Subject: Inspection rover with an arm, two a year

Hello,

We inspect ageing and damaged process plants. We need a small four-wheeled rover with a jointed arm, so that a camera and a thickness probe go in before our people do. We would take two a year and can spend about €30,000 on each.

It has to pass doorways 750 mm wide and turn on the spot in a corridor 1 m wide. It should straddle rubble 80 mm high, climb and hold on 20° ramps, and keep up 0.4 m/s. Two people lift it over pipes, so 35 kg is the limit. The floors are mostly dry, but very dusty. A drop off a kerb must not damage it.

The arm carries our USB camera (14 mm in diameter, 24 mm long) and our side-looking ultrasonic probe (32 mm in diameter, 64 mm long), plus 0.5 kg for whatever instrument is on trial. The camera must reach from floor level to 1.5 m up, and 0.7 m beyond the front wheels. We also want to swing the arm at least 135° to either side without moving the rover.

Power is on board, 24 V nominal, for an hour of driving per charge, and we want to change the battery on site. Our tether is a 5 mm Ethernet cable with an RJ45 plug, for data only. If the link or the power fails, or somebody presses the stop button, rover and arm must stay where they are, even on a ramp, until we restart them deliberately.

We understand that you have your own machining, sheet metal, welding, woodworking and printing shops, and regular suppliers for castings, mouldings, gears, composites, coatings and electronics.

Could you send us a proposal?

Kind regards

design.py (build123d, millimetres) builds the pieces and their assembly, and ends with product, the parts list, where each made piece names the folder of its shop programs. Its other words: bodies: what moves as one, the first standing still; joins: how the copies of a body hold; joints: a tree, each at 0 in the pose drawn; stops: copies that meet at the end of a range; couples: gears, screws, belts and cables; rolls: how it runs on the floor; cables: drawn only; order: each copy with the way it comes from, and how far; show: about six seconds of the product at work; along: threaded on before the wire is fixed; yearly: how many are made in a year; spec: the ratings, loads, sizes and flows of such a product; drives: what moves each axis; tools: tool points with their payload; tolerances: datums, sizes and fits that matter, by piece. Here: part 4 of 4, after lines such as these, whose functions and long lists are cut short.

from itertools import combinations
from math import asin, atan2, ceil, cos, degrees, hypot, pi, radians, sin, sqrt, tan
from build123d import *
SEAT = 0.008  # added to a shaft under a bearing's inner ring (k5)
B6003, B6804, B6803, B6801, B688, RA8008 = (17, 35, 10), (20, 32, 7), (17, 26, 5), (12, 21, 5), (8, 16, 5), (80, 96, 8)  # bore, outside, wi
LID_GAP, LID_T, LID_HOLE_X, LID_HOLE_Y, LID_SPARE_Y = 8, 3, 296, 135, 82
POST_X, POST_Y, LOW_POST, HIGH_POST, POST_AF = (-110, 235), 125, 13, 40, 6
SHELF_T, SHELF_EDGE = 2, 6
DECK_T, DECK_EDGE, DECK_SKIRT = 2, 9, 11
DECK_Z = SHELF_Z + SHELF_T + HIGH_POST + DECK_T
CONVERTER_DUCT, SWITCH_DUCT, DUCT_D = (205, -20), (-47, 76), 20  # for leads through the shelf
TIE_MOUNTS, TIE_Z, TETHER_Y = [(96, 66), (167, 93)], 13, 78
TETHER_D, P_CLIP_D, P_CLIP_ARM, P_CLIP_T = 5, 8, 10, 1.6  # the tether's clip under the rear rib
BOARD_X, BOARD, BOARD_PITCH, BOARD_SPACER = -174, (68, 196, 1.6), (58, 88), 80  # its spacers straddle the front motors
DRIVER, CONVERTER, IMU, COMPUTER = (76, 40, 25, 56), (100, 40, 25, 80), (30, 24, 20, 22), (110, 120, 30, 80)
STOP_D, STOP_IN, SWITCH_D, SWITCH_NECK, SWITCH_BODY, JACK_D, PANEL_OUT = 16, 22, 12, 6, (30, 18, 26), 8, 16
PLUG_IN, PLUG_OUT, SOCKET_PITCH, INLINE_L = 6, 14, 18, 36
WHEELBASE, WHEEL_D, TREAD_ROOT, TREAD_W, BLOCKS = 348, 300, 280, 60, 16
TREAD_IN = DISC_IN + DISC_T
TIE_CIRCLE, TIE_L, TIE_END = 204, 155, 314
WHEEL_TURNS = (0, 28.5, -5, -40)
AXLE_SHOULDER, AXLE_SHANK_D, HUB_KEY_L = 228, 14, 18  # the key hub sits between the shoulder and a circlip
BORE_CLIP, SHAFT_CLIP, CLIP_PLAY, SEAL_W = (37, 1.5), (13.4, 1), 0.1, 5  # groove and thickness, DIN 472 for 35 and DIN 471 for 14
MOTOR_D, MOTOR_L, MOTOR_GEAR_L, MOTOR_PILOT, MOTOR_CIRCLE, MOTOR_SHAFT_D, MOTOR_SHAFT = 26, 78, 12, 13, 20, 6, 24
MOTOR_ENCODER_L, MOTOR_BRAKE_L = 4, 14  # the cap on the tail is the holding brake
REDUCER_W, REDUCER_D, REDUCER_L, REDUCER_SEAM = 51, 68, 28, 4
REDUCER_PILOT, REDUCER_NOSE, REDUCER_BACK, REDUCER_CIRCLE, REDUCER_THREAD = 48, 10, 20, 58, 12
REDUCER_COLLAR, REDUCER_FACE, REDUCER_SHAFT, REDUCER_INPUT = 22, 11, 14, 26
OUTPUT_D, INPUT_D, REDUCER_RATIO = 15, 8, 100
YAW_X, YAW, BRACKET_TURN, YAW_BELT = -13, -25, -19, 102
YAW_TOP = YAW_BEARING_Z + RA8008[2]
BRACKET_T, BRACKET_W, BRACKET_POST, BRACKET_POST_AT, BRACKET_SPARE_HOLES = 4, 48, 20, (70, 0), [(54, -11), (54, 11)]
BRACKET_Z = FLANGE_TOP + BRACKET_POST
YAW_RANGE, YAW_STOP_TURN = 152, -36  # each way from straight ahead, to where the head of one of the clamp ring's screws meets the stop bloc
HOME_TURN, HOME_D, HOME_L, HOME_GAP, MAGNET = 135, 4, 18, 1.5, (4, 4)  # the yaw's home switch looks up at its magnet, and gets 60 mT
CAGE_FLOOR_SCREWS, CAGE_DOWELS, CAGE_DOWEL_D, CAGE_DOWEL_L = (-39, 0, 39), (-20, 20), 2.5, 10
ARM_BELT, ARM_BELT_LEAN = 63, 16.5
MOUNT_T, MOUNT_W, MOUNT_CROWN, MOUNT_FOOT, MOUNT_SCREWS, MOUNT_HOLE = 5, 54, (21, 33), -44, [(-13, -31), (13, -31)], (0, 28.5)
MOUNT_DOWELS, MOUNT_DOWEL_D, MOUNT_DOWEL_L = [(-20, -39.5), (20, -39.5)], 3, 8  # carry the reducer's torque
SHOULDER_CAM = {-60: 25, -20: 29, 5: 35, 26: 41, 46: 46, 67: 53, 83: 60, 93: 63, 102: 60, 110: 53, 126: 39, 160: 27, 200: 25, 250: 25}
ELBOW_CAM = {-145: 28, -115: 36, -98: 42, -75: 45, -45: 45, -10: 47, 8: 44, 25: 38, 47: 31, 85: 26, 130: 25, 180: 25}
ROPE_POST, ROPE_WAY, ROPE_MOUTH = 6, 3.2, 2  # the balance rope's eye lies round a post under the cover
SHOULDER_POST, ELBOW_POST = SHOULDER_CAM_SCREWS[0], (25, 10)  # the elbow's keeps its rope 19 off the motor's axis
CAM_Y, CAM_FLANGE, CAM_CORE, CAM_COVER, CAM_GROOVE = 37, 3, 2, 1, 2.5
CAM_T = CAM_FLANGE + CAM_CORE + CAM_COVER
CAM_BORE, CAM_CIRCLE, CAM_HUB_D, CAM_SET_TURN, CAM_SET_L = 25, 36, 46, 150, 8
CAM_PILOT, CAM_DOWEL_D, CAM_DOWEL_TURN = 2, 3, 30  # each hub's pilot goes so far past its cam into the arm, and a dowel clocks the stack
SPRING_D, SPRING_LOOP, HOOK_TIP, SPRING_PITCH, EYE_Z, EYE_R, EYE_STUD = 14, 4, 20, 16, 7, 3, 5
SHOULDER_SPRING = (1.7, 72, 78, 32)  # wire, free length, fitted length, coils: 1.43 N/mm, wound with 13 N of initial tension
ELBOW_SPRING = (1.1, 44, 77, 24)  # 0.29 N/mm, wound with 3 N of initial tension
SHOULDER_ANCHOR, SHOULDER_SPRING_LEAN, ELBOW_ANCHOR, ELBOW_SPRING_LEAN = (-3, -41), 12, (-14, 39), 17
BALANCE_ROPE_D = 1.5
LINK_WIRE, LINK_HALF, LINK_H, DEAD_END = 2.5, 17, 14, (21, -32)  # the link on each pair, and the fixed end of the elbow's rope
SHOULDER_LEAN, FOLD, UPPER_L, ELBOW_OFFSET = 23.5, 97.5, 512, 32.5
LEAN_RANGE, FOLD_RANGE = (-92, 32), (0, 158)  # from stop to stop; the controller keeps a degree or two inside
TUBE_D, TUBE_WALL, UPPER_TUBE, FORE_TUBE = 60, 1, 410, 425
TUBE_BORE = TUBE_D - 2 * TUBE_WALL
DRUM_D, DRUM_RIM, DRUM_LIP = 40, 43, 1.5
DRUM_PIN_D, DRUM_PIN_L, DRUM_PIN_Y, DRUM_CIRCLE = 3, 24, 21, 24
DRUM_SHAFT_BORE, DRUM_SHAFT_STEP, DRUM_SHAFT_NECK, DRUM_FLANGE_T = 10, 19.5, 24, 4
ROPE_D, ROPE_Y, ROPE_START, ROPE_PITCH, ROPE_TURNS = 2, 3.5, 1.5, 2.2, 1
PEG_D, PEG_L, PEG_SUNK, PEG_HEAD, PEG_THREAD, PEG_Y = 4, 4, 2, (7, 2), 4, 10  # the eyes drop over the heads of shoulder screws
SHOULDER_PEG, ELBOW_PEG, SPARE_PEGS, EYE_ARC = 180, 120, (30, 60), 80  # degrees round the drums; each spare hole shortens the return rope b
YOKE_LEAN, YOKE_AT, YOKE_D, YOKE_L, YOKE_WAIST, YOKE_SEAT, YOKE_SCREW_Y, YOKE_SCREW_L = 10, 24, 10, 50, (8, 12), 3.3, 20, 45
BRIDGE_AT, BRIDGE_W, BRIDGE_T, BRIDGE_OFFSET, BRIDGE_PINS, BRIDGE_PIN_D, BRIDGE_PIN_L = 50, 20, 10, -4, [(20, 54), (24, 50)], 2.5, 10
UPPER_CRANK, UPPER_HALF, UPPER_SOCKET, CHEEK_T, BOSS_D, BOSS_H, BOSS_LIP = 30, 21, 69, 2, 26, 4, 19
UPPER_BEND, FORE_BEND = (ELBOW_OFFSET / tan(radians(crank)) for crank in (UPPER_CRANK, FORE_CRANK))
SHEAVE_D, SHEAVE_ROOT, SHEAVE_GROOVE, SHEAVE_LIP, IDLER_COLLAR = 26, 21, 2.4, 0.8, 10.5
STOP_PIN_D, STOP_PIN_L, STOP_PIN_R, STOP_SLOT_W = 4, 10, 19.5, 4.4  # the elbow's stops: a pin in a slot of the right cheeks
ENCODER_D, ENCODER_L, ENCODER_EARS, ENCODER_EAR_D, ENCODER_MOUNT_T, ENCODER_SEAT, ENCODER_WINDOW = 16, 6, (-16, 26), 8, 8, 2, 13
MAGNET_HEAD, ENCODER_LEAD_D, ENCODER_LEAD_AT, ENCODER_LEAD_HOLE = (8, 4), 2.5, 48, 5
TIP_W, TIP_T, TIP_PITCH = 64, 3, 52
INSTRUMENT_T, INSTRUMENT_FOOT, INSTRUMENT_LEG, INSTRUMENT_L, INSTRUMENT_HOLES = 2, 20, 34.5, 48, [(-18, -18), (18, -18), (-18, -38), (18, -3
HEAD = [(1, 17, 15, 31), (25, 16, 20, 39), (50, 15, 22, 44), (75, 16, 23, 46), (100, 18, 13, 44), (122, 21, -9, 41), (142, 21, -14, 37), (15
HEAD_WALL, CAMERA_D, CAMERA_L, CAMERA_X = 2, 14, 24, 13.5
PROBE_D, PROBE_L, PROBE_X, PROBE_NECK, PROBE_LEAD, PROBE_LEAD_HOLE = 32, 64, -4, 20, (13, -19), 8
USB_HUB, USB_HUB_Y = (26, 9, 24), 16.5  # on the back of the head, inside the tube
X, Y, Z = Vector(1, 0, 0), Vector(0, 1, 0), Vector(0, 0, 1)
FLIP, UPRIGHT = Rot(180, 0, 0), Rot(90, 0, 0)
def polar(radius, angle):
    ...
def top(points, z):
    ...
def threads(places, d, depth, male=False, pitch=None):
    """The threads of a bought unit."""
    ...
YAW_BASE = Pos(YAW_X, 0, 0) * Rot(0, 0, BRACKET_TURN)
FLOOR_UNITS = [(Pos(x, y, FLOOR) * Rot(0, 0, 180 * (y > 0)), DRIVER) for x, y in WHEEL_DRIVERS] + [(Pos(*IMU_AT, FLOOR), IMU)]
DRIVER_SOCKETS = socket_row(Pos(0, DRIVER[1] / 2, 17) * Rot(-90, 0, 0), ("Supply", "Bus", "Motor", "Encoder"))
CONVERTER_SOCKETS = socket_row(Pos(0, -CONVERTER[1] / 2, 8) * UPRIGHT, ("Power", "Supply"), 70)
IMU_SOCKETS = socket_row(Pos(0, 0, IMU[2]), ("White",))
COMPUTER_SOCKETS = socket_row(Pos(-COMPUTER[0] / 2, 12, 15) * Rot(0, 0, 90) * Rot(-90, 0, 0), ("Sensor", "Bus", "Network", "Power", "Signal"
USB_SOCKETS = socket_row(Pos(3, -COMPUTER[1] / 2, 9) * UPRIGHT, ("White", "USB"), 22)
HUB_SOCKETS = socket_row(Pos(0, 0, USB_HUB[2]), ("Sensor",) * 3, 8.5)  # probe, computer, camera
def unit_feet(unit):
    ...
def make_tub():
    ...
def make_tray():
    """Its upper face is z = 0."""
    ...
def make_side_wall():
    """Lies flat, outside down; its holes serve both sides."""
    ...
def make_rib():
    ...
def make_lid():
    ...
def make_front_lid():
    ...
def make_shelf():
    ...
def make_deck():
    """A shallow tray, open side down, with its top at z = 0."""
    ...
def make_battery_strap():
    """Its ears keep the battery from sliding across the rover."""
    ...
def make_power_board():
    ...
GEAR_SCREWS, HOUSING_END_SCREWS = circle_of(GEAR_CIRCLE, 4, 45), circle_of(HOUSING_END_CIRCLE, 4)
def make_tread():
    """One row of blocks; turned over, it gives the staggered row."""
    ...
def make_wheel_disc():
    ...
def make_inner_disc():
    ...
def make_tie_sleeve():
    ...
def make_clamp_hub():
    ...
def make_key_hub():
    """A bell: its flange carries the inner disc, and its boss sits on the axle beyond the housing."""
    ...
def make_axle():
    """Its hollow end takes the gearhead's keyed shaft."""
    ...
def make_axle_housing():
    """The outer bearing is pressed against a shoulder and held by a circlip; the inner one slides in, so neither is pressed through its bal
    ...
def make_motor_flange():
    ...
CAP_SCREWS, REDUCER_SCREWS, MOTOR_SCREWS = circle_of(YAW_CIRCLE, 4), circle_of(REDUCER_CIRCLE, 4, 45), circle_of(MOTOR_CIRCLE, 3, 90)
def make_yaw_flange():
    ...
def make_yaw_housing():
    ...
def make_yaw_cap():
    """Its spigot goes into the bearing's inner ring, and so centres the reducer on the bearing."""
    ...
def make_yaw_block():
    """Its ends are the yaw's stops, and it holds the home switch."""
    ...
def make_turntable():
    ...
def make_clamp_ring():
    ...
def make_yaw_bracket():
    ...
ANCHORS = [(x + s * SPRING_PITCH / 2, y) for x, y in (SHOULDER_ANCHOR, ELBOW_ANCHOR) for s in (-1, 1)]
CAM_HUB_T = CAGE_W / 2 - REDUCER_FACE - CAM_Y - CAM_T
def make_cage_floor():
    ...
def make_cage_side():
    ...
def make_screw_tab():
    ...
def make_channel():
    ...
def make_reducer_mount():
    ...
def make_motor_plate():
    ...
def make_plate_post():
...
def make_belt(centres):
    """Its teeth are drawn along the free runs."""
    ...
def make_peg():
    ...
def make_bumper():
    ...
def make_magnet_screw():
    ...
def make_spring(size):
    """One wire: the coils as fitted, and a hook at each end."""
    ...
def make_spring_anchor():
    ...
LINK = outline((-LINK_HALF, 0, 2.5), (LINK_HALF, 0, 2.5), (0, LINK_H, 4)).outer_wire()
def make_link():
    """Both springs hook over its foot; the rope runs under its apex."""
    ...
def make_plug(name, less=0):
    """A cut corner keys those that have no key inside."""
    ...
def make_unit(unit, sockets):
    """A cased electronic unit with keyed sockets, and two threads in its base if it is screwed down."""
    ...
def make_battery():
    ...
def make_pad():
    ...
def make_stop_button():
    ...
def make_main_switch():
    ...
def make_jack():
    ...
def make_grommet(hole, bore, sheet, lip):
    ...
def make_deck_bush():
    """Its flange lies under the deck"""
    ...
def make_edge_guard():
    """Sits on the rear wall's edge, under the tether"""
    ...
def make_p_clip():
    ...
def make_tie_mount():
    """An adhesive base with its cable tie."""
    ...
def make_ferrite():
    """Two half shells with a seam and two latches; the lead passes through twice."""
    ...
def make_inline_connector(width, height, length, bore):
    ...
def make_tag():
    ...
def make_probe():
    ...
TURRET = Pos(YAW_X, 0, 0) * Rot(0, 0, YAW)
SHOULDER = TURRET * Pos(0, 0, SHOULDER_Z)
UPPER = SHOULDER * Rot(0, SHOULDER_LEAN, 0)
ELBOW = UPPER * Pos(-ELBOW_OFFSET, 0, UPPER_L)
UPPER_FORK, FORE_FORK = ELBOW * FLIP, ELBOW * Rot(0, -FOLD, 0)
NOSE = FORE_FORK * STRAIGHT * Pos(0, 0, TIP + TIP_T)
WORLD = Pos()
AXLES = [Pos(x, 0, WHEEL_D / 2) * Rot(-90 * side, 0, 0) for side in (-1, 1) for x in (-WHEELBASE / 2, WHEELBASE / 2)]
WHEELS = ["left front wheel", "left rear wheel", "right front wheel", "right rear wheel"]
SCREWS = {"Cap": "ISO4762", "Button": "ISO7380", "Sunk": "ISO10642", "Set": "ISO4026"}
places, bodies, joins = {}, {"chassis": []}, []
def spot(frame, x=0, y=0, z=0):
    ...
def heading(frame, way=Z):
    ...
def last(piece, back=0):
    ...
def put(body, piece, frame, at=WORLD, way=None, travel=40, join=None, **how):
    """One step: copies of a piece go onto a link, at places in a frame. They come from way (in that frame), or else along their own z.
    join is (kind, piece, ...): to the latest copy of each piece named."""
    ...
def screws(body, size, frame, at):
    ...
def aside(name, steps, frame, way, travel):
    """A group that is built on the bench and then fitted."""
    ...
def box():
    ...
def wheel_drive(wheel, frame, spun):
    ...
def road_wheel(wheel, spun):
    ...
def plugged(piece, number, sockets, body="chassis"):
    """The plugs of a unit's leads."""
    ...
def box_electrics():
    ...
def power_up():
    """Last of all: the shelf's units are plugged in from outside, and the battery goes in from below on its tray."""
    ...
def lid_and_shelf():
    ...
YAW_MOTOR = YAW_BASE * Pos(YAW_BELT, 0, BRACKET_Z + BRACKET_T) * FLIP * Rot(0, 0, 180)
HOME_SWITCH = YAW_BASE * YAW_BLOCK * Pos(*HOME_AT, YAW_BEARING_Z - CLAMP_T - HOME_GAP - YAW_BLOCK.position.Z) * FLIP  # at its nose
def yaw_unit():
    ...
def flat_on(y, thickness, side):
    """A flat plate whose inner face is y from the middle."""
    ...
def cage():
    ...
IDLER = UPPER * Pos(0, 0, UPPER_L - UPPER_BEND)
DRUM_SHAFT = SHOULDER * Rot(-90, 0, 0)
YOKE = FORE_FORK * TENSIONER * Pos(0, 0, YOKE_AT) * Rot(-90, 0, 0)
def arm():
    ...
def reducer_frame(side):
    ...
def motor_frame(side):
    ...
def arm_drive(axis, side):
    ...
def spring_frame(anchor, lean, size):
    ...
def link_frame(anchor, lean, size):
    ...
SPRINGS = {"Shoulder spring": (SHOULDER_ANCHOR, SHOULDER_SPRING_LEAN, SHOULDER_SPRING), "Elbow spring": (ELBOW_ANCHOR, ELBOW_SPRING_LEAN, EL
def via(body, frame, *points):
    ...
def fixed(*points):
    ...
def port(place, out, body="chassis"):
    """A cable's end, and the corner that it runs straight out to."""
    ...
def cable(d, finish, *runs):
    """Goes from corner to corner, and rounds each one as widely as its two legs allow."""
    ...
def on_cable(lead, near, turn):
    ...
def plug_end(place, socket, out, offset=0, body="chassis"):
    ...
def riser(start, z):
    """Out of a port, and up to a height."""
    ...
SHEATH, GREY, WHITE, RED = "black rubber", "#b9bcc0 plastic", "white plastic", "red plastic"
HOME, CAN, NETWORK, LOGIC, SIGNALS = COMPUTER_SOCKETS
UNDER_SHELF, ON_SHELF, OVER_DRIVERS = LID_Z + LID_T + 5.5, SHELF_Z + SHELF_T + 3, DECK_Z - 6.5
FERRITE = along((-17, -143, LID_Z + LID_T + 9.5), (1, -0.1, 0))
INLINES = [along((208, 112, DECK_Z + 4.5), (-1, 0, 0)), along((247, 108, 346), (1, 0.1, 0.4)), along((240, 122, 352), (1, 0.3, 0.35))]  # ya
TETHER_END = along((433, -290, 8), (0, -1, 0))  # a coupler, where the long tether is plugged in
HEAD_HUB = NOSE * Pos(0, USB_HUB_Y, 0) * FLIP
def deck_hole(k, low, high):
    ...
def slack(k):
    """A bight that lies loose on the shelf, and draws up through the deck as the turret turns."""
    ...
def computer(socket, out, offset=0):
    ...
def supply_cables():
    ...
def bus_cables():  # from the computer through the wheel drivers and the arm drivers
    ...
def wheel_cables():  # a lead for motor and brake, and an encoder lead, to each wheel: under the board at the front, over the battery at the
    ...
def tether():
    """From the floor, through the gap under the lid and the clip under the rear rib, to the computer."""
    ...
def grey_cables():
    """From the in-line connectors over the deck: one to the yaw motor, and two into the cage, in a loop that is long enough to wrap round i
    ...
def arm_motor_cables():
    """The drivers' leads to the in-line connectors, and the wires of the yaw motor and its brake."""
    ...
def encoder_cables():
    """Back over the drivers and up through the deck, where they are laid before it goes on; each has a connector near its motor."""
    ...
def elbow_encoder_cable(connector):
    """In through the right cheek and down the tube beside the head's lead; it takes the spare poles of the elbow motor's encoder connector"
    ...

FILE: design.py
def sensor_cables():
    # Inertial sensor: twice through the ferrite, back under the shelf and down into the box
    ferrite = via("chassis", FERRITE, (0, -2, -34), (0, -2, 26), (15, -7, 26), (15, -7, -26), (0, 2, -26), (0, 2, 12), (0, 2, 40))
    leads = [cable(4, WHITE, computer(USB_SOCKETS[0], 20), ferrite, fixed((42, -112, UNDER_SHELF), (30, -50, UNDER_SHELF), (0, -30, 188)), riser(plug_end(FLOOR_UNITS[4][0], IMU_SOCKETS[0], 20), 176)[::-1])]
    # Home switch: round the housing, in at its window, down through the flange and forward over the computer
    for k, finish in enumerate((RED, WHITE, "#4a6f95 plastic")):
        shift = 1.3 * k
        outside = fixed(*[(x, y, z + shift) for x, y, z in ((-70, 0, 340), (-58, -40, 333), (-35, -60, 325), (8, -54, 325), (32, -28, 331))])
        inside = via("chassis", YAW_BASE, (20, -13, 331 + shift), (3 - shift, -12, 331), (3 - shift, -12, 306))
        plug = computer(HOME, 8, shift - 1.3)
        ahead = fixed(*[(x, plug[0][1].Y, z) for x, z in ((-108, 306), (-114, 297), (plug[1][1].X, 297))])
        leads.append(cable(1.2, finish, port(HOME_SWITCH * Pos(0, 0, HOME_L), 12 - shift), outside, inside, ahead, plug[::-1]))
    # Head: one USB lead into the cage, past the shoulder's drum, up the tube and in a loop round the elbow; its slack in the forearm lets the head come off
    probe, feed, camera = (plug_end(HEAD_HUB, socket, 25, body="forearm") for socket in HUB_SOCKETS)
    leads.append(cable(3.5, SHEATH, computer(USB_SOCKETS[1], 13), fixed((24, -126, ON_SHELF + 2), (24, -40, ON_SHELF + 4)), slack(0), deck_hole(0, ON_SHELF, 345),
                       via("turret", TURRET, (112, 46, 400), (108, 46, 432), (108, 48, 458), (84, 30, 459), (50, 4, 460), (8, -14, 462), (4, -22, 520)),
                       via("upper arm", UPPER, (-17, -20, -14), (-14, -20, 5), (-4, -20, 30), (10, -18, 380), (12, -20, 462)),
                       via("upper arm", ELBOW, (26, -20, -16), (28, 2, 0), (27, 22, 24)),
                       via("forearm", FORE_FORK, (28, -4, -16), (27, -21, -3), (43, -17, 28), (43, -12, 70), (ELBOW_OFFSET, -12, 110)),
                       via("forearm", NOSE, (0, -16, -110), (17, 3, -110), (17, 3, -170), (0, USB_HUB_Y, -170)), feed[::-1]))
    camera += via("forearm", NOSE, (22, 0, -63), (22, 0, 0), (33, 0, 60), (30, 0, 95), (CAMERA_X, 0, 128), (CAMERA_X, 0, HEAD[-1][0] - CAMERA_L))
    probe += via("forearm", NOSE, (*PROBE_LEAD, -63), (*PROBE_LEAD, 14), (4, -31, 36), (-16, -27, 6), (-33, -18, 20), (-28, -22, 54), (PROBE_X - 10, -12, 54))
    return leads + [cable(3, SHEATH, camera), cable(3, SHEATH, probe)]


def round_wheel(middle, radius, start, end, y0, y1):
    """A rope's corners round a wheel, from one heading to another. The radius is negative where it goes clockwise, seen from the left."""
    count = max(2, ceil(abs(end - start) / 45))
    shares = [(k + 0.5) / count for k in range(count)]
    spots = [polar(radius / cos(radians(end - start) / count / 2), start + (end - start) * share - 90) for share in shares]
    return [tuple(middle + Vector(x, y0 + (y1 - y0) * share, z)) for (x, z), share in zip(spots, shares)]


def rope_eye(body, pin, d, lead):
    """A sewn eye round a pin whose axis is z, and back to the end of its lead."""
    throat = (pin.inverse() * Pos(lead[-1][1])).position
    ring = [(*polar((d + ROPE_D) / sqrt(2), degrees(atan2(throat.Y, throat.X)) + turn), 0) for turn in (45, 135, 225, 315)]
    return lead + via(body, pin, *ring) + lead[-1:]


def elbow_rope(side):
    """From its peg round the shoulder's drum, up the tube, over its idler and round the elbow's drum: the lift rope to the yoke, the return rope to a peg."""
    drum, idler, quarter = -side * (DRUM_D + ROPE_D) / 2, (SHEAVE_ROOT + ROPE_D) / 2, -side * 90
    wheels = [(Vector(), drum), (Vector(0, 0, UPPER_L - UPPER_BEND), idler), (Vector(-ELBOW_OFFSET, 0, UPPER_L), drum)]
    up, across = (degrees(atan2((b - a).Z, (b - a).X) + asin((r - s) / (b - a).length)) for (a, r), (b, s) in zip(wheels, wheels[1:]))
    first = SHOULDER_PEG + SHOULDER_LEAN + quarter - side * EYE_ARC
    last = FOLD + (90 - YOKE_LEAN if side < 0 else ELBOW_PEG + quarter + EYE_ARC)
    wraps = [side * (a - b) % 360 + 360 * ROPE_TURNS for a, b in ((first, up), (across, last))]
    first, last = up + side * wraps[0], across - side * wraps[1]
    inner, low, high = (side * (ROPE_START + ROPE_PITCH * wrap / 360) for wrap in (0, *wraps))
    run = [*round_wheel(*wheels[0], first, up, low, inner), *round_wheel(*wheels[1], up, across, side * ROPE_Y, side * ROPE_Y), *round_wheel(*wheels[2], across, last, inner, high)]
    lead = via("elbow drum", UPPER, *round_wheel(*wheels[0], first, first + side * EYE_ARC * 0.7, low, side * PEG_Y))
    start = rope_eye("elbow drum", DRUM_SHAFT * SHOULDER_PEGS[side > 0] * Pos(0, 0, PEG_SUNK + 1), PEG_D, lead)
    if side < 0:
        end = rope_eye("forearm", YOKE * Pos(0, 0, high), YOKE_WAIST[0], via("forearm", FORE_FORK * TENSIONER, (0, high, 8)))
    else:
        lead = via("forearm", UPPER, *round_wheel(*wheels[2], last, last - EYE_ARC * 0.7, high, PEG_Y))
        end = rope_eye("forearm", FORE_FORK * UPRIGHT * ELBOW_PEGS[0] * Pos(0, 0, PEG_SUNK + 1), PEG_D, lead)
    return cable(ROPE_D, WHITE, start[::-1], via("upper arm", UPPER, *run), end)


def balance_rope(body, side, radii, post, leaves, link, end):
    """From its post round the cam, down through the springs' link and up to its end."""
    plane = SHOULDER * flat_on(CAM_Y, CAM_T, side) * Pos(0, 0, CAM_FLANGE + CAM_CORE / 2)
    turn, apex = degrees(atan2(post[1], post[0])), LINK.bounding_box().max.Y - (LINK_WIRE + BALANCE_ROPE_D) / 2
    mouth = radii[min(radii, key=lambda angle: abs(angle - turn))] - 1
    wrap = [(*polar(r - 0.5, angle), 0) for angle, r in sorted(radii.items(), reverse=True) if leaves <= angle < turn - 4]
    on_cam = via(body, plane, (*polar(hypot(*post) + ROPE_POST / 2, turn), 0), (*polar(mouth, turn), 0), *wrap[:-1])
    return cable(BALANCE_ROPE_D, WHITE, on_cam, via("turret", plane, wrap[-1]), via("turret", link, (0, apex, 2), (0, apex, -2)), end)


# Rails
#   Battery, 25.6 V, 22 A with all drives at their peak: a 2 x 4 mm2 lead to the power board, its 25 A fuse, and the main switch. The charge socket has a 5 A fuse.
#   Drive rail, 25.6 V, 20 A: two 30 A relays in series, which close through a precharge resistor and its 0.5 A resettable fuse. Each driver has its own 5 A fuse and a 2 x 0.75 mm2 pair.
#   The relays' coils hang on the stop button and on the computer's watchdog contact. Once dropped they stay off until the computer's start contact closes;
#   it reads the button, and the voltage between the relays, which shows a welded contact. These six wires are the signal lead.
#   Logic rail, 25.6 V, 2 A behind a 5 A fuse, stays on at a stop: converter, 12 V 5 A, to the computer, which gives 5 V to the sensors.
# Loads
#   Wheel motors, 1.2 A rated and 3.7 A peak: drivers 1 to 4 on the floor; a 5 x 0.5 mm2 lead for phases and brake, and a Hall and encoder lead each.
#   Yaw, shoulder and elbow motors, 1.1, 1.8 and 0.6 A peak: drivers 5 to 7 on the shelf; a grey 4 x 0.5 mm2 cable for motor and brake and an encoder lead each, both with connectors.
#   Elbow encoder, 5 V from driver 7: six poles of its encoder lead. The driver closes its position loop on it, so the ropes' stretch is made good.
#   One CAN bus runs from the computer through all seven drivers. The white tether is its network link.
#   Inertial sensor: the white USB lead. Camera and probe: a port each of the head's hub, on the black USB lead through the arm.
#   Home switch, which checks the yaw's zero: three wires to the computer's input. The shoulder is driven gently onto its rear stop for its own.
#   At a stop a relay also puts 2.2 ohms across the drive rail, which slows the motors while the brakes close.
GREY_CABLES, ENCODER_CABLES = grey_cables(), encoder_cables()
SPLICE = via("turret", SHOULDER, (26, SHOULDER_ANCHOR[1] + 1.5, -34))  # closes the long eye of the shoulder's rope
CABLE_FITTINGS = [("Encoder connector", on_cable(lead, near, 0)) for lead, near in zip(ENCODER_CABLES, ((104, 22, 373), (9, -25, 440), (23, -1, 440)))]
CABLE_FITTINGS += [(piece, on_cable(GREY_CABLES[k], near, turn)) for piece, k, near, turn in
                   (("Yellow tag", 0, (275, 71, 319), -70), ("Yellow tag", 2, (140, 95, 332), 0), ("Green tag", 0, (84, 13, 374), 90), ("Green tag", 2, (49, -11, 453), 180),
                    ("Grey tag", 1, (219, 105, 335), -130))]
CABLE_FITTINGS += [("Shrink sleeve", ("chassis", INLINES[k] * Pos(0, 0, -back))) for k, back in ((0, 34), (2, 40))]
cables = [*supply_cables(), *bus_cables(), *wheel_cables(), tether(), *GREY_CABLES, *arm_motor_cables(), *ENCODER_CABLES, *sensor_cables(),
          elbow_encoder_cable(CABLE_FITTINGS[2][1][1]), elbow_rope(-1), elbow_rope(1),
          balance_rope("upper arm", -1, SHOULDER_CAM, SHOULDER_POST, 5, link_frame(*SPRINGS["Shoulder spring"]), SPLICE),
          balance_rope("elbow drum", 1, ELBOW_CAM, ELBOW_POST, -10, link_frame(*SPRINGS["Elbow spring"]), via("turret", reducer_frame(1), (DEAD_END[0], DEAD_END[1] - 2, MOUNT_T + EYE_Z)))]


def fittings():
    steps = []
    for k, (piece, (middle, lean, size)) in enumerate(SPRINGS.items()):
        steps.append(put("turret", "Link", link_frame(middle, lean, size), in_place="opened"))
        for n in (2 * k, 2 * k + 1):
            steps.append(put("turret", piece, spring_frame(ANCHORS[n], lean, size), join=("linked", "Link"), in_place="opened"))
            joins.append([last(piece), f"Spring anchor-{n + 1}", "linked"])
    head = [put("forearm", "Head", NOSE),
            put("forearm", "Camera", NOSE, Pos(CAMERA_X, 0, HEAD[-1][0] - CAMERA_L), join=("glue", "Head")),
            put("forearm", "Probe", NOSE, Pos(PROBE_X, 0, TIP_T), travel=15, join=("glue", "Head")),
            put("forearm", "USB hub", HEAD_HUB, travel=15, join=("glue", "Head")),
            *plugged("USB hub", 1, HUB_SOCKETS, "forearm")]
    return [*steps, *aside("head", head, NOSE, Z, 50),
            put("forearm", "Instrument bracket", NOSE, Pos(0, 0, TIP_T), Y),
            screws("forearm", "Button M3x8", NOSE, top(TIP_SCREWS[:2], TIP_T)),
            screws("forearm", "Button M3x10", NOSE, top(TIP_SCREWS[2:], TIP_T + INSTRUMENT_T)),
            put("chassis", "Tie mount", WORLD, top(TIE_MOUNTS, DECK_Z), join=("glue", "Deck")),
            put("chassis", "Ferrite", WORLD, FERRITE, -Y), put("chassis", "Network coupler", WORLD, TETHER_END, Z), *[put("chassis", "Inline connector", WORLD, place, Z) for place in INLINES],
            *[put(body, piece, WORLD, place, heading(TURRET, X) if body == "turret" else Z, 60) for piece, (body, place) in CABLE_FITTINGS]]


order = box()
for name, axle_frame, turn in zip(WHEELS, AXLES, WHEEL_TURNS):
    order += wheel_drive(name, axle_frame, axle_frame * Rot(0, 0, turn)) + road_wheel(name, axle_frame * Rot(0, 0, turn))
order += box_electrics() + lid_and_shelf() + yaw_unit() + cage() + arm() + arm_drive("shoulder", -1) + arm_drive("elbow", 1) + fittings() + power_up()


def copies(piece, shape):
    return [place * shape for place in places[piece]]


if __name__ == "__main__":
    assembly = Compound(children=[
        *copies("Tub", make_tub()),  # Tub
        *copies("Tray", make_tray()),  # Tray
        *copies("Side wall", make_side_wall()),  # Side wall
        *copies("Rib", make_rib()),  # Rib
        *copies("Lid", make_lid()),  # Lid
        *copies("Front lid", make_front_lid()),  # Front lid
        *copies("Shelf", make_shelf()),  # Shelf
        *copies("Deck", make_deck()),  # Deck
        *copies("Battery strap", make_battery_strap()),  # Battery strap
        *copies("Power board", make_power_board()),  # Power board
        *copies("Tread", make_tread()),  # Tread
        *copies("Wheel disc", make_wheel_disc()),  # Wheel disc
        *copies("Inner disc", make_inner_disc()),  # Inner disc
        *copies("Tie sleeve", make_tie_sleeve()),  # Tie sleeve
        *copies("Clamp hub", make_clamp_hub()),  # Clamp hub
        *copies("Key hub", make_key_hub()),  # Key hub
        *copies("Axle", make_axle()),  # Axle
        *copies("Axle housing", make_axle_housing()),  # Axle housing
        *copies("Motor flange", make_motor_flange()),  # Motor flange
        *copies("Yaw flange", make_yaw_flange()),  # Yaw flange
        *copies("Yaw housing", make_yaw_housing()),  # Yaw housing

        *copies("Yaw cap", make_yaw_cap()),  # Yaw cap
        *copies("Yaw block", make_yaw_block()),  # Yaw block
        *copies("Turntable", make_turntable()),  # Turntable
        *copies("Clamp ring", make_clamp_ring()),  # Clamp ring
        *copies("Yaw bracket", make_yaw_bracket()),  # Yaw bracket
        *copies("Cage floor", make_cage_floor()),  # Cage floor
        *copies("Cage side", make_cage_side()),  # Cage side
        *copies("Screw tab", make_screw_tab()),  # Screw tab
        *copies("Channel", make_channel()),  # Channel
        *copies("Reducer mount", make_reducer_mount()),  # Reducer mount
        *copies("Motor plate", make_motor_plate()),  # Motor plate
        *copies("Plate post", make_plate_post()),  # Plate post
        *copies("Cam hub", make_cam_hub()),  # Cam hub
        *copies("Shoulder hub", make_shoulder_hub()),  # Shoulder hub
        *copies("Shoulder cam", make_shoulder_cam()),  # Shoulder cam
        *copies("Shoulder cam cover", make_shoulder_cam_cover()),  # Shoulder cam cover
        *copies("Elbow cam", make_elbow_cam()),  # Elbow cam
        *copies("Elbow cam cover", make_elbow_cam_cover()),  # Elbow cam cover
        *copies("Arm root", make_arm_root()),  # Arm root
        *copies("Root spacer", make_root_spacer()),  # Root spacer
        *copies("Root insert", make_root_insert()),  # Root insert
        *copies("Drum shaft", make_drum_shaft()),  # Drum shaft
        *copies("Shoulder drum", make_shoulder_drum()),  # Shoulder drum
        *copies("Tube socket", make_tube_socket()),  # Tube socket
        *copies("Upper cheek left", make_upper_cheek_left()),  # Upper cheek left
        *copies("Upper cheek right", make_upper_cheek_right()),  # Upper cheek right
        *copies("Encoder mount", make_encoder_mount()),  # Encoder mount
        *copies("Fore cheek left", make_fore_cheek_left()),  # Fore cheek left
        *copies("Fore cheek right", make_fore_cheek_right()),  # Fore cheek right
        *copies("Back cover", make_back_cover()),  # Back cover
        *copies("Front cover", make_front_cover()),  # Front cover
        *copies("Fore cover", make_fore_cover()),  # Fore cover
        *copies("Back lug", make_back_lug()),  # Back lug
        *copies("Front lug", make_front_lug()),  # Front lug
        *copies("Fore lug", make_fore_lug()),  # Fore lug
        *copies("Elbow drum", make_elbow_drum()),  # Elbow drum
        *copies("Yoke", make_yoke()),  # Yoke
        *copies("Bridge", make_bridge()),  # Bridge
        *copies("Elbow shaft", make_elbow_shaft()),  # Elbow shaft
        *copies("Idler axle", make_idler_axle()),  # Idler axle
        *copies("Sheave", make_sheave()),  # Sheave
        *copies("Idler sleeve", make_idler_sleeve()),  # Idler sleeve
        *copies("Tip flange", make_tip_flange()),  # Tip flange
        *copies("Head", make_head()),  # Head
        *copies("Instrument bracket", make_instrument_bracket()),  # Instrument bracket
        *copies("Tie rod", make_rod(10, TIE_L, -TIE_L)),  # Tie rod
        *copies("Washer M10", make_ring(10.5, 20, 2)),  # Washer M10
        *copies("Nut M10", make_nut(10, 16, 8.4)),  # Nut M10
        *copies("Washer M4", make_ring(4.3, 9, 0.8)),  # Washer M4
        *copies("Wide washer M4", make_ring(4.3, 12, 1)),  # Wide washer M4
        *copies("Lock nut M10", make_lock_nut(10, 16, 8.4, 3)),  # Lock nut M10
        *copies("Clinch nut M4", make_clinch_nut(4)),  # Clinch nut M4
        *copies("Clinch nut M5", make_clinch_nut(5)),  # Clinch nut M5
        *copies("Washer M5", make_ring(5.3, 15, 1.2)),  # Washer M5
        *copies("Nut M16", make_nut(STOP_D, 19, 4)),  # Nut M16
        *copies("Nut M12", make_nut(SWITCH_D, 15, 3)),  # Nut M12
        *copies("Nut M8", make_nut(JACK_D, 13, 4)),  # Nut M8
        *copies("Dowel pin", make_rod(DRUM_PIN_D, DRUM_PIN_L)),  # Dowel pin
        *copies("Mount dowel", make_rod(MOUNT_DOWEL_D, MOUNT_DOWEL_L)),  # Mount dowel
        *copies("Cam dowel", make_rod(CAM_DOWEL_D, CAM_HUB_T + CAM_T + DRUM_FLANGE_T)),  # Cam dowel
        *copies("Cage dowel", make_rod(CAGE_DOWEL_D, CAGE_DOWEL_L)),  # Cage dowel
        *copies("Stop pin", make_rod(STOP_PIN_D, STOP_PIN_L)),  # Stop pin
        *copies("Spring pin", make_ring(BRIDGE_PIN_D - 1, BRIDGE_PIN_D, BRIDGE_PIN_L)),  # Spring pin
        *copies("Bumper", make_bumper()),  # Bumper
        *copies("Magnet screw", make_magnet_screw()),  # Magnet screw
        *copies("Stop screw", make_cap_screw(3, 10)),  # Stop screw
        *copies("Tension screw", make_cap_screw(4, YOKE_SCREW_L)),  # Tension screw
        *copies("Rope peg", make_peg()),  # Rope peg
        *copies("Hub key", make_key(AXLE_SHANK_D, HUB_KEY_L)),  # Hub key
        *copies("Circlip", make_circlip(BORE_CLIP[0] - 6, *BORE_CLIP)),  # Circlip
        *copies("Hub circlip", make_circlip(SHAFT_CLIP[0], SHAFT_CLIP[0] + 4.2, SHAFT_CLIP[1])),  # Hub circlip
        *copies("Axle seal", make_ring(B6003[0] + SEAT, B6003[1], SEAL_W)),  # Axle seal
        *copies("Axle bearing outer ring", make_race(B6003, True)),  # Axle bearing outer ring
        *copies("Axle bearing inner ring", make_race(B6003, False)),  # Axle bearing inner ring
        *copies("Inboard bearing outer ring", make_race(B6804, True)),  # Inboard bearing outer ring
        *copies("Inboard bearing inner ring", make_race(B6804, False)),  # Inboard bearing inner ring
        *copies("Root bearing outer ring", make_race(B6803, True)),  # Root bearing outer ring
        *copies("Root bearing inner ring", make_race(B6803, False)),  # Root bearing inner ring
        *copies("Elbow bearing outer ring", make_race(B6801, True)),  # Elbow bearing outer ring
        *copies("Elbow bearing inner ring", make_race(B6801, False)),  # Elbow bearing inner ring
        *copies("Idler bearing outer ring", make_race(B688, True)),  # Idler bearing outer ring
        *copies("Idler bearing inner ring", make_race(B688, False)),  # Idler bearing inner ring
        *copies("Yaw bearing outer ring", make_race(RA8008, True)),  # Yaw bearing outer ring
        *copies("Yaw bearing inner ring", make_race(RA8008, False)),  # Yaw bearing inner ring
        *copies("Wheel motor", make_wheel_motor()),  # Wheel motor
        *copies("Wheel motor shaft", make_wheel_motor_shaft()),  # Wheel motor shaft
        *copies("Arm motor", make_arm_motor()),  # Arm motor
        *copies("Arm gearhead", make_arm_gearhead()),  # Arm gearhead
        *copies("Arm brake", make_rod(MOTOR_D, MOTOR_BRAKE_L, -MOTOR_L)),  # Arm brake
        *copies("Arm motor shaft", make_flatted_shaft(MOTOR_SHAFT_D, -MOTOR_GEAR_L - 4.9, MOTOR_SHAFT)),  # Arm motor shaft
        *copies("Reducer", make_reducer()),  # Reducer
        *copies("Reducer output", make_reducer_output()),  # Reducer output
        *copies("Reducer input", make_flatted_shaft(INPUT_D, REDUCER_NOSE, REDUCER_L + REDUCER_INPUT)),  # Reducer input
        *copies("Pulley", make_pulley(MOTOR_SHAFT_D)),  # Pulley
        *copies("Input pulley", make_pulley(INPUT_D)),  # Input pulley
        *copies("Yaw belt", make_belt(YAW_BELT)),  # Yaw belt
        *copies("Arm belt", make_belt(ARM_BELT)),  # Arm belt
        *copies("Shoulder spring", make_spring(SHOULDER_SPRING)),  # Shoulder spring
        *copies("Elbow spring", make_spring(ELBOW_SPRING)),  # Elbow spring
        *copies("Spring anchor", make_spring_anchor()),  # Spring anchor
        *copies("Link", make_link()),  # Link
        *copies("Upper tube", make_ring(TUBE_BORE, TUBE_D, UPPER_TUBE)),  # Upper tube
        *copies("Fore tube", make_ring(TUBE_BORE, TUBE_D, FORE_TUBE)),  # Fore tube
        *copies("Lid spacer", make_spacer(4, POST_AF + 1, LID_GAP, 8, 6)),  # Lid spacer
        *copies("Low post", make_spacer(4, POST_AF, LOW_POST, 8, 9)),  # Low post
        *copies("High post", make_spacer(4, POST_AF, HIGH_POST, 8, 9)),  # High post
        *copies("Bracket post", make_spacer(4, POST_AF + 1, BRACKET_POST, 6, 9)),  # Bracket post
        *copies("Board spacer", make_spacer(3, 5.5, BOARD_SPACER, 0, 9)),  # Board spacer
        *copies("Servo driver", make_unit(DRIVER, DRIVER_SOCKETS)),  # Servo driver
        *copies("Converter", make_unit(CONVERTER, CONVERTER_SOCKETS)),  # Converter
        *copies("Inertial sensor", make_unit(IMU, IMU_SOCKETS)),  # Inertial sensor
        *copies("Computer", make_unit(COMPUTER, USB_SOCKETS + COMPUTER_SOCKETS)),  # Computer
        *copies("USB hub", make_unit(USB_HUB, HUB_SOCKETS)),  # USB hub
        *copies("Supply plug", make_plug("Supply plug")),  # Supply plug
        *copies("Motor plug", make_plug("Motor plug")),  # Motor plug
        *copies("Bus plug", make_plug("Bus plug")),  # Bus plug
        *copies("Signal plug", make_plug("Signal plug")),  # Signal plug
        *copies("Encoder plug", make_plug("Encoder plug")),  # Encoder plug
        *copies("Sensor plug", make_plug("Sensor plug")),  # Sensor plug
        *copies("Network plug", make_plug("Network plug")),  # Network plug
        *copies("USB plug", make_plug("USB plug")),  # USB plug
        *copies("White plug", make_plug("White plug")),  # White plug
        *copies("Power plug", make_plug("Power plug")),  # Power plug
        *copies("Ferrite", make_ferrite()),  # Ferrite
        *copies("Inline connector", make_inline_connector(11, 9, INLINE_L, 7)),  # Inline connector
        *copies("Encoder connector", make_inline_connector(15, 6, 12, 4)),  # Encoder connector
        *copies("Network coupler", make_inline_connector(18, 16, 36, TETHER_D)),  # Network coupler
        *copies("Shrink sleeve", make_ring(8, 12, 18, -9)),  # Shrink sleeve
        *copies("Yellow tag", make_tag()),  # Yellow tag
        *copies("Green tag", make_tag()),  # Green tag
        *copies("Grey tag", make_tag()),  # Grey tag
        *copies("Battery", make_battery()),  # Battery
        *copies("Battery pad", make_pad()),  # Battery pad
        *copies("Stop button", make_stop_button()),  # Stop button
        *copies("Main switch", make_main_switch()),  # Main switch
        *copies("Charge socket", make_jack()),  # Charge socket
        *copies("Grommet", make_grommet(DUCT_D, DUCT_D - 6, SHELF_T, 2)),  # Grommet
        *copies("Small grommet", make_grommet(ENCODER_LEAD_HOLE, 3, CHEEK_T, 1)),  # Small grommet
        *copies("Deck bush", make_deck_bush()),  # Deck bush
        *copies("Edge guard", make_edge_guard()),  # Edge guard
        *copies("P-clip", make_p_clip()),  # P-clip
        *copies("Tie mount", make_tie_mount()),  # Tie mount
        *copies("Home switch", make_rod(HOME_D, HOME_L)),  # Home switch
        *copies("Magnet", make_rod(*MAGNET)),  # Magnet
        *copies("Elbow encoder", make_rod(ENCODER_D, ENCODER_L)),  # Elbow encoder
        *copies("Camera", make_rod(CAMERA_D, CAMERA_L)),  # Camera
        *copies("Probe", make_probe()),  # Probe
        *copies("Button screw M3x10", make_button_screw(3, 10)),  # Button screw M3x10
        *copies("Button screw M3x4", make_button_screw(3, 4)),  # Button screw M3x4
        *copies("Button screw M3x5", make_button_screw(3, 5)),  # Button screw M3x5
        *copies("Button screw M3x6", make_button_screw(3, 6)),  # Button screw M3x6
        *copies("Button screw M3x8", make_button_screw(3, 8)),  # Button screw M3x8
        *copies("Button screw M4x10", make_button_screw(4, 10)),  # Button screw M4x10
        *copies("Button screw M4x12", make_button_screw(4, 12)),  # Button screw M4x12
        *copies("Button screw M4x20", make_button_screw(4, 20)),  # Button screw M4x20
        *copies("Button screw M4x6", make_button_screw(4, 6)),  # Button screw M4x6
        *copies("Button screw M4x8", make_button_screw(4, 8)),  # Button screw M4x8
        *copies("Button screw M5x12", make_button_screw(5, 12)),  # Button screw M5x12
        *copies("Button screw M5x16", make_button_screw(5, 16)),  # Button screw M5x16
        *copies("Cap screw M3x10", make_cap_screw(3, 10)),  # Cap screw M3x10
        *copies("Cap screw M3x12", make_cap_screw(3, 12)),  # Cap screw M3x12
        *copies("Cap screw M3x14", make_cap_screw(3, 14)),  # Cap screw M3x14
        *copies("Cap screw M4x10", make_cap_screw(4, 10)),  # Cap screw M4x10
        *copies("Cap screw M4x12", make_cap_screw(4, 12)),  # Cap screw M4x12
        *copies("Cap screw M4x16", make_cap_screw(4, 16)),  # Cap screw M4x16
        *copies("Cap screw M4x8", make_cap_screw(4, 8)),  # Cap screw M4x8
        *copies("Cap screw M5x12", make_cap_screw(5, 12)),  # Cap screw M5x12
        *copies("Set screw M3x4", make_set_screw(3, 4)),  # Set screw M3x4
        *copies("Set screw M3x5", make_set_screw(3, 5)),  # Set screw M3x5
        *copies("Set screw M3x8", make_set_screw(3, CAM_SET_L)),  # Set screw M3x8
        *copies("Set screw M4x8", make_set_screw(4, 8)),  # Set screw M4x8
        *copies("Sunk screw M3x10", make_sunk_screw(3, 10)),  # Sunk screw M3x10
        *copies("Sunk screw M3x16", make_sunk_screw(3, 16)),  # Sunk screw M3x16
        *copies("Sunk screw M3x25", make_sunk_screw(3, 25)),  # Sunk screw M3x25
        *copies("Sunk screw M4x12", make_sunk_screw(4, 12)),  # Sunk screw M4x12
    ])


# ---------------------------------------------------------------- the product
def made(material, finish, *names):
    return {name: {"folder": name.lower().replace(" ", "_"), "material": material, "finish": finish} for name in names}


def bought(name, finish, grams, tapped=None, **more):
    return {"bought": name, "finish": finish, "grams": grams, **({"threads": tapped} if tapped else {}), **more}


def spacer(d, length, stud, depth, grams):
    tapped = threads(spacer_ends(length, stud, depth), d, depth) + (threads([WORLD], d, stud, True) if stud else [])
    return bought(f"hexagon spacer M{d} x {length}" + " with stud" * bool(stud), "nickel", grams, tapped, material="brass")


def spring(size, grams):
    wire, free, _, coils = size
    return bought(f"extension spring {wire} x {SPRING_D}, free length {free}, {coils} coils", "zinc steel", grams, material="spring steel")


def hinge(name, on, moves, frame, way=Z, **more):
    return {"name": name, "type": "hinge", "on": on, "moves": moves, "at": spot(frame), "axis": heading(frame, way), **more}


A5052, A6061, S303, BARE, BLACK = "aluminium 5052-H32", "aluminium 6061-T6", "stainless steel 303", "aluminium", "#151112 paint"
WHEEL_MOTOR = "brushless motor 42 mm, 24 V 70 W, with 156:1 gearhead, Hall sensors, encoder and spring-applied brake 0.05 N m"
ARM_MOTOR = "DC motor 26 mm, 24 V 23 W, with 6.6:1 gearhead, multi-turn absolute encoder and spring-applied brake 0.03 N m"
REDUCER = "strain wave reducer size 14, 100:1, 14 N m mean, 36 N m peak"
CROSSED_ROLLER = "crossed roller bearing RA8008, 80 x 96 x 8, sealed on both sides"

pieces = {
    **made(A5052, BLACK, "Tub", "Tray", "Side wall", "Lid", "Front lid", "Shelf"),
    **made(A6061, BLACK, "Rib", "Bridge"),
    **made(A5052, BARE, "Deck", "Battery strap", "Shoulder cam cover", "Elbow cam cover", "Back cover", "Front cover", "Fore cover", "Back lug", "Front lug", "Fore lug", "Screw tab", "Instrument bracket"),
    **made("FR4", "green plastic", "Power board"),
    **made("foam", "#8a8884 foam", "Tread"),
    **made("acetal (POM)", "#1a1512 plastic", "Wheel disc", "Inner disc"),
    **made(A6061, BARE, "Tie sleeve", "Clamp hub", "Key hub", "Axle housing", "Motor flange", "Yaw flange", "Yaw housing", "Yaw cap", "Yaw block", "Clamp ring",
           "Yaw bracket", "Cage floor", "Cage side", "Channel", "Reducer mount", "Motor plate", "Plate post", "Shoulder cam", "Elbow cam", "Arm root",
           "Root spacer", "Root insert", "Shoulder drum", "Tube socket", "Upper cheek left", "Upper cheek right", "Fore cheek left", "Fore cheek right",
           "Elbow drum", "Sheave", "Idler sleeve", "Tip flange", "Yoke"),
    **made("aluminium 7075-T6", BARE, "Turntable", "Cam hub", "Shoulder hub"),  # their keyways bear up to 240 MPa at the peak torques
    **made(S303, "stainless steel", "Axle", "Drum shaft", "Elbow shaft", "Idler axle"),
    **made("resin", "#3d2c38 plastic", "Head", "Encoder mount"),
    "Tie rod": {"bought": f"ROD M10x{TIE_L}"},
    "Washer M10": {"bought": "ISO7089 M10"},
    "Nut M10": {"bought": "ISO4032 M10"},
    "Washer M4": {"bought": "ISO7089 M4"},
    "Wide washer M4": bought("washer ISO 7093 M4", "stainless steel", 0.8),
    "Lock nut M10": {"bought": "ISO7040 M10"},
    "Clinch nut M4": {"bought": "CLINCH M4"},
    "Clinch nut M5": {"bought": "CLINCH M5"},
    "Washer M5": bought("washer ISO 7093 M5", "stainless steel", 1.5),
    "Nut M16": bought("panel nut M16x1", "nickel", 3, threads(top([(0, 0)], 4), STOP_D, 4, pitch=1)),
    "Nut M12": bought("panel nut M12x0.75", "nickel", 2, threads(top([(0, 0)], 3), SWITCH_D, 3, pitch=0.75)),
    "Nut M8": {"bought": "ISO4035 M8x1"},
    "Dowel pin": {"bought": "ISO2338 3x24"},
    "Mount dowel": {"bought": "ISO2338 3x8"},
    "Cam dowel": {"bought": "ISO2338 3x16"},
    "Cage dowel": {"bought": "ISO2338 2.5x10"},
    "Stop pin": {"bought": "ISO2338 4x10"},
    "Spring pin": bought("spring pin ISO 8752 2.5 x 10", "blackened steel", 0.25, material="spring steel"),
    "Bumper": bought("counterbored stop bush 12 x 11, steel with a polyurethane sleeve", "black plastic", 5, material="steel"),
    "Magnet screw": bought("hexagon screw M5 x 10 with a diametral magnet in its head", "stainless steel", 3, threads([WORLD], 5, 10, True), material="stainless steel"),
    "Stop screw": {"bought": "ISO4762 M3x10", "finish": "blackened steel"},
    "Tension screw": bought("socket cap screw M4 x 45, fully threaded, with locking patch", "stainless steel", 4.5, threads([WORLD], 4, YOKE_SCREW_L, True), material="stainless steel"),
    "Rope peg": bought("low-head shoulder screw 4 x 4, M3", "stainless steel", 1.1, threads([WORLD], 3, PEG_THREAD, True), material="stainless steel"),
    "Hub key": bought("parallel key DIN 6885 A 5x5x18", "steel", 3.3),
    "Circlip": bought("circlip DIN 472 35x1.5", "blackened steel", 3.5, material="spring steel", flexible=True),
    "Hub circlip": bought("circlip DIN 471 14x1", "blackened steel", 0.6, material="spring steel", flexible=True),
    "Axle seal": bought("radial shaft seal 17x35x5", "black rubber", 5, material="rubber NBR"),
    # All ball bearings are ordered with rubber seals on both sides (2RS)
    "Axle bearing outer ring": {"bought": "BEARING 6003"},
    "Axle bearing inner ring": {"bought": "BEARING 6003"},
    "Inboard bearing outer ring": {"bought": "BEARING 6804"},
    "Inboard bearing inner ring": {"bought": "BEARING 6804"},
    "Root bearing outer ring": {"bought": "BEARING 6803"},
    "Root bearing inner ring": {"bought": "BEARING 6803"},
    "Elbow bearing outer ring": {"bought": "BEARING 6801"},
    "Elbow bearing inner ring": {"bought": "BEARING 6801"},
    "Idler bearing outer ring": {"bought": "BEARING 688"},
    "Idler bearing inner ring": {"bought": "BEARING 688"},
    "Yaw bearing outer ring": bought(CROSSED_ROLLER, "steel", 60),
    "Yaw bearing inner ring": bought(CROSSED_ROLLER, "steel", 50),
    "Wheel motor": bought(WHEEL_MOTOR, "blackened steel", 750, threads(top(GEAR_SCREWS, 0), 4, 9)),
    "Wheel motor shaft": bought(WHEEL_MOTOR, "steel", 36),
    "Arm motor": bought(ARM_MOTOR, "black paint", 120),
    "Arm brake": bought(ARM_MOTOR, "black plastic", 30),
    "Arm gearhead": bought(ARM_MOTOR, "stainless steel", 50, threads(top(MOTOR_SCREWS, 0), 3, 6)),
    "Arm motor shaft": bought(ARM_MOTOR, "steel", 9),
    "Reducer": bought(REDUCER, "aluminium", 310, threads(top(REDUCER_SCREWS, 0), 5, REDUCER_THREAD)),
    "Reducer output": bought(REDUCER, "steel", 82),
    "Reducer input": bought(REDUCER, "steel", 17),
    "Pulley": bought("timing pulley 3GT, 15 teeth, bore 6", "aluminium", 7, threads([PULLEY_SCREW], 3, 5)),
    "Input pulley": bought("timing pulley 3GT, 15 teeth, bore 8", "aluminium", 6, threads([PULLEY_SCREW], 3, 4)),
    "Yaw belt": bought("timing belt 3GT 249 x 6", "black rubber", 3.5, material="rubber CR"),
    "Arm belt": bought("timing belt 3GT 171 x 6", "black rubber", 2.4, material="rubber CR"),
    "Shoulder spring": spring(SHOULDER_SPRING, 23),
    "Elbow spring": spring(ELBOW_SPRING, 8),
    "Link": bought("delta quick link 2.5 mm, polished", "stainless steel", 3),
    "Spring anchor": bought("spring anchor eye M4", "stainless steel", 2, threads([WORLD], 4, EYE_STUD, True)),
    "Upper tube": bought("carbon fibre tube 60 x 1, cut to 410", "#17110d paint", 118, material="carbon fibre"),
    "Fore tube": bought("carbon fibre tube 60 x 1, cut to 425", "#17110d paint", 122, material="carbon fibre"),
    "Lid spacer": spacer(4, LID_GAP, 8, 6, 3),
    "Low post": spacer(4, LOW_POST, 8, 9, 3),
    "High post": spacer(4, HIGH_POST, 8, 9, 10),
    "Bracket post": spacer(4, BRACKET_POST, 6, 9, 7),
    "Board spacer": spacer(3, BOARD_SPACER, 0, 9, 17),
    "Servo driver": bought("servo driver 24 V (10 to 36) 5 A, 15 A peak, CAN, brake output", "black paint", 85, threads(unit_feet(DRIVER), 3, 7)),
    "Converter": bought("DC converter 24 V (18 to 36) to 12 V 5 A", "black paint", 110, threads(unit_feet(CONVERTER), 3, 7)),
    "Inertial sensor": bought("inertial sensor 5 V, USB", "orange plastic", 16, threads(unit_feet(IMU), 3, 7)),
    "Computer": bought("fanless computer 12 V 25 W with CAN, USB, Ethernet and isolated I/O", "black paint", 420, threads(unit_feet(COMPUTER), 3, 7)),
    "USB hub": bought("USB hub 5 V, two ports", "black plastic", 6),
    "Supply plug": bought("plug XT30, 15 A", "black plastic", 1.5),
    "Motor plug": bought("plug Micro-Fit, 6 poles, 5 A", "black plastic", 2),
    "Bus plug": bought("plug JST XH, 4 poles", "white plastic", 0.6),
    "Signal plug": bought("plug JST XH, 6 poles", "white plastic", 0.8),
    "Encoder plug": bought("plug JST SH, 12 poles", "white plastic", 0.4),
    "Sensor plug": bought("plug JST GH, 4 poles", "white plastic", 0.3),
    "Network plug": bought("plug RJ45", "light grey plastic", 2),
    "USB plug": bought("plug USB-A", "black plastic", 3),
    "Power plug": bought("power DIN plug, 4 poles, 7.5 A", "black plastic", 4),
    "White plug": bought("white plug USB-A", "white plastic", 3),
    "Ferrite": bought("clip-on ferrite for 4 mm cable", "white plastic", 24),
    "Inline connector": bought("keyed in-line cable connector, 4 poles, 9 A", "#e4dfc4 plastic", 4),
    "Encoder connector": bought("keyed in-line connector, 12 poles", GREY, 1),
    "Network coupler": bought("in-line coupler RJ45", "#ecebdc plastic", 8),
    "Shrink sleeve": bought("heat-shrink cable sleeve 12 mm", "black rubber", 1),
    "Yellow tag": bought("yellow cable tag", "#efdc55 plastic", 0.4),
    "Green tag": bought("green cable tag", "#b2d696 plastic", 0.4),
    "Grey tag": bought("grey cable tag", "#d3d6dc plastic", 0.4),
    "Battery": bought("LiFePO4 battery 25.6 V 10 Ah with protection and thermistor", "blue plastic", 2500),
    "Battery pad": bought("self-adhesive foam pad 36 x 140 x 3", "black rubber", 3, material="foam"),
    "Stop button": bought("latching stop button 16 mm, 24 V 3 A", "red plastic", 25, threads([WORLD], STOP_D, 14, True, 1)),
    "Main switch": bought("toggle switch 24 V 30 A", "nickel", 32, threads(top([(0, 0)], SWITCH_NECK), SWITCH_D, SWITCH_NECK + DECK_T, True, 0.75)),
    "Charge socket": {"bought": "JACK 5.5x2.1"},
    "Grommet": bought("grommet for a 20 mm hole", "black rubber", 2, material="rubber EPDM"),
    "Small grommet": bought("grommet for a 5 mm hole", "black rubber", 0.1, material="rubber EPDM"),
    "Deck bush": bought("flanged cable bush for a 30 mm hole", "#c4c4c2 plastic", 1.5, material="PVC"),
    "Edge guard": bought("edge profile for 2 mm sheet, cut to 24", "black rubber", 0.4, material="rubber EPDM"),
    "P-clip": bought("rubber-lined P-clip for 5 mm cable", "stainless steel", 3),
    "Tie mount": bought("adhesive tie mount 32 x 32 with cable tie", "white plastic", 3, material="PA6"),
    "Home switch": bought("Hall switch 4 mm, 5 V 10 mA, switches at 4 mT", "black plastic", 0.6),
    "Magnet": {"bought": "MAGNET 4x4"},
    "Elbow encoder": bought("absolute magnetic encoder 16 mm, 14 bits, SSI, 5 V 20 mA", "black plastic", 4),
    "Camera": bought("USB camera 14 mm, 5 V 0.2 A", "black plastic", 12),
    "Probe": bought("side-looking ultrasonic probe 32 mm with its own pulser and USB interface, 5 V 0.2 A", "#e6e070 plastic", 55),
    **{name: {"bought": f"{SCREWS[name.split()[0]]} {name.split()[2]}", "finish": "stainless steel"} for name in places if " screw M" in name},
}

joints = [
    *[hinge(name, "chassis", name, frame * Pos(0, 0, TREAD_IN + TREAD_W), Z * side) for name, frame, side in zip(WHEELS, AXLES, (1, 1, -1, -1))],
    hinge("yaw", "chassis", "turret", TURRET * Pos(0, 0, YAW_TOP), range=[-YAW_RANGE - YAW, YAW_RANGE - YAW]),
    hinge("yaw input", "chassis", "yaw input", YAW_BASE * Pos(0, 0, BRACKET_Z)),
    hinge("yaw motor", "chassis", "yaw motor", YAW_MOTOR, -Z),
    hinge("shoulder", "turret", "upper arm", SHOULDER, Y, range=[lean - SHOULDER_LEAN for lean in LEAN_RANGE]),
    hinge("shoulder input", "turret", "shoulder input", reducer_frame(-1)),
    hinge("shoulder motor", "turret", "shoulder motor", motor_frame(-1), -Z),
    hinge("elbow", "upper arm", "forearm", ELBOW, Y, range=[FOLD - fold for fold in FOLD_RANGE[::-1]]),
    hinge("elbow drum", "upper arm", "elbow drum", SHOULDER, Y),
    hinge("elbow input", "turret", "elbow input", reducer_frame(1), -Z),
    hinge("elbow motor", "turret", "elbow motor", motor_frame(1)),
    hinge("left idler", "upper arm", "left idler", IDLER * Pos(0, -ROPE_Y, 0), Y),
    hinge("right idler", "upper arm", "right idler", IDLER * Pos(0, ROPE_Y, 0), Y),
]

STOPS = {"yaw": ["Stop screw-1", "Yaw block-1"], "shoulder": ["Shoulder hub-1", "Bumper-1"], "elbow": ["Fore cheek right-1", "Stop pin-1"]}
stops = [{"joint": joint["name"], "at": end, "between": STOPS[joint["name"]]} for joint in joints for end in joint.get("range", ())]

couples = [{"follows": "elbow drum", "drive": "elbow", "ratio": 1, "cable": True}]  # equal drums; the idlers run free under the ropes
# The elbow's reducer turns with the drum against the turret, that is with shoulder and elbow together; only the elbow's share is listed
for k, (axis, output, belt) in enumerate((("yaw", "yaw", "Yaw belt-1"), ("shoulder", "shoulder", "Arm belt-1"), ("elbow", "elbow drum", "Arm belt-2")), 1):
    couples += [{"follows": axis + " input", "drive": output, "ratio": -REDUCER_RATIO, "between": [f"Reducer input-{k}", f"Reducer output-{k}"], "unit": True},
                {"follows": axis + " motor", "drive": axis + " input", "between": [f"Pulley-{k}", f"Input pulley-{k}"], "belt": belt}]

# Dowel holes are drilled and reamed through each stack while it is screwed up; its pieces are then marked as a set, parted, deburred and coated.
# A mandrel through both reducer mounts holds their bores in line for this, and the hubs stand on their pilots.
REAMED_STACKS = [("Cage side", "Cage floor"), ("Cage side", "Reducer mount"), ("Cam hub", "Elbow cam", "Drum shaft"), ("Shoulder hub", "Shoulder cam", "Root spacer", "Arm root")]

product = {
    "name": "Four-wheeled inspection rover with a three-axis carbon arm",
    "yearly": 2,
    "pieces": pieces,
    "bodies": bodies,
    "joins": joins,
    "tolerances": {"together": [list(pair) for stack in REAMED_STACKS for pair in combinations(stack, 2)]},
    "joints": joints,
    "stops": stops,
    "couples": couples,
    # At the motors' ratings a wheel gets 0.11 N m x 156 x 0.72 = 12 N m and an arm axis 0.032 N m x 6.6 x 100 x 0.6 = 12.7 N m; the drivers limit them as listed.
    "drives": [*[{"joint": name, "by": [f"Wheel motor-{k}", f"Wheel motor shaft-{k}"], "rated": 5, "peak": 15, "speed": 192, "brake": True} for k, name in enumerate(WHEELS, 1)],
               {"joint": "yaw", "by": ["Arm motor-1", "Arm motor shaft-1"], "rated": 5, "peak": 15, "speed": 30, "brake": True},
               {"joint": "shoulder", "by": ["Arm motor-2", "Arm motor shaft-2"], "rated": 12, "peak": 25, "speed": 30, "brake": True},
               {"joint": "elbow", "by": ["Arm motor-3", "Arm motor shaft-3"], "rated": 5, "peak": 8, "speed": 45, "with": "shoulder", "brake": True}],
    "tools": [{"on": "Tip flange-1", "at": spot(NOSE), "payload_kg": 0.5}],  # besides the head's 0.13 kg and the bracket's 0.02 kg
    "rolls": {"along": [-1, 0, 0], "wheels": [[name, f"Tread-{2 * k - 1}", f"Tread-{2 * k}"] for k, name in enumerate(WHEELS, 1)]},
    "cables": cables,
    "order": order,
    "show": [{"move": {"roll": 350}, "seconds": 1.5},
             {"move": {"yaw": 60, "shoulder": -62, "elbow": 55}, "seconds": 1.5},
             {"move": {"yaw": -60, "shoulder": -75, "elbow": 45}, "seconds": 1.5},
             {"move": {"yaw": 0, "shoulder": 0, "elbow": -25}, "seconds": 1.5},
             {"move": {"elbow": 0, "roll": 0}, "seconds": 1.5}],
    "spec": {"grams": 25000, "volts": 24,
             # The drives' peak torques, and the push on the elbow that would tip the rover
             "loads": [{"joint": "shoulder", "newton_metres": 25}, {"joint": "elbow", "newton_metres": 8}, {"joint": "yaw", "newton_metres": 15},
                       {"joint": WHEELS[0], "newton_metres": 15}, {"on": "Tube socket-1", "newtons": 60, "way": [0, 1, 0]}]},
}
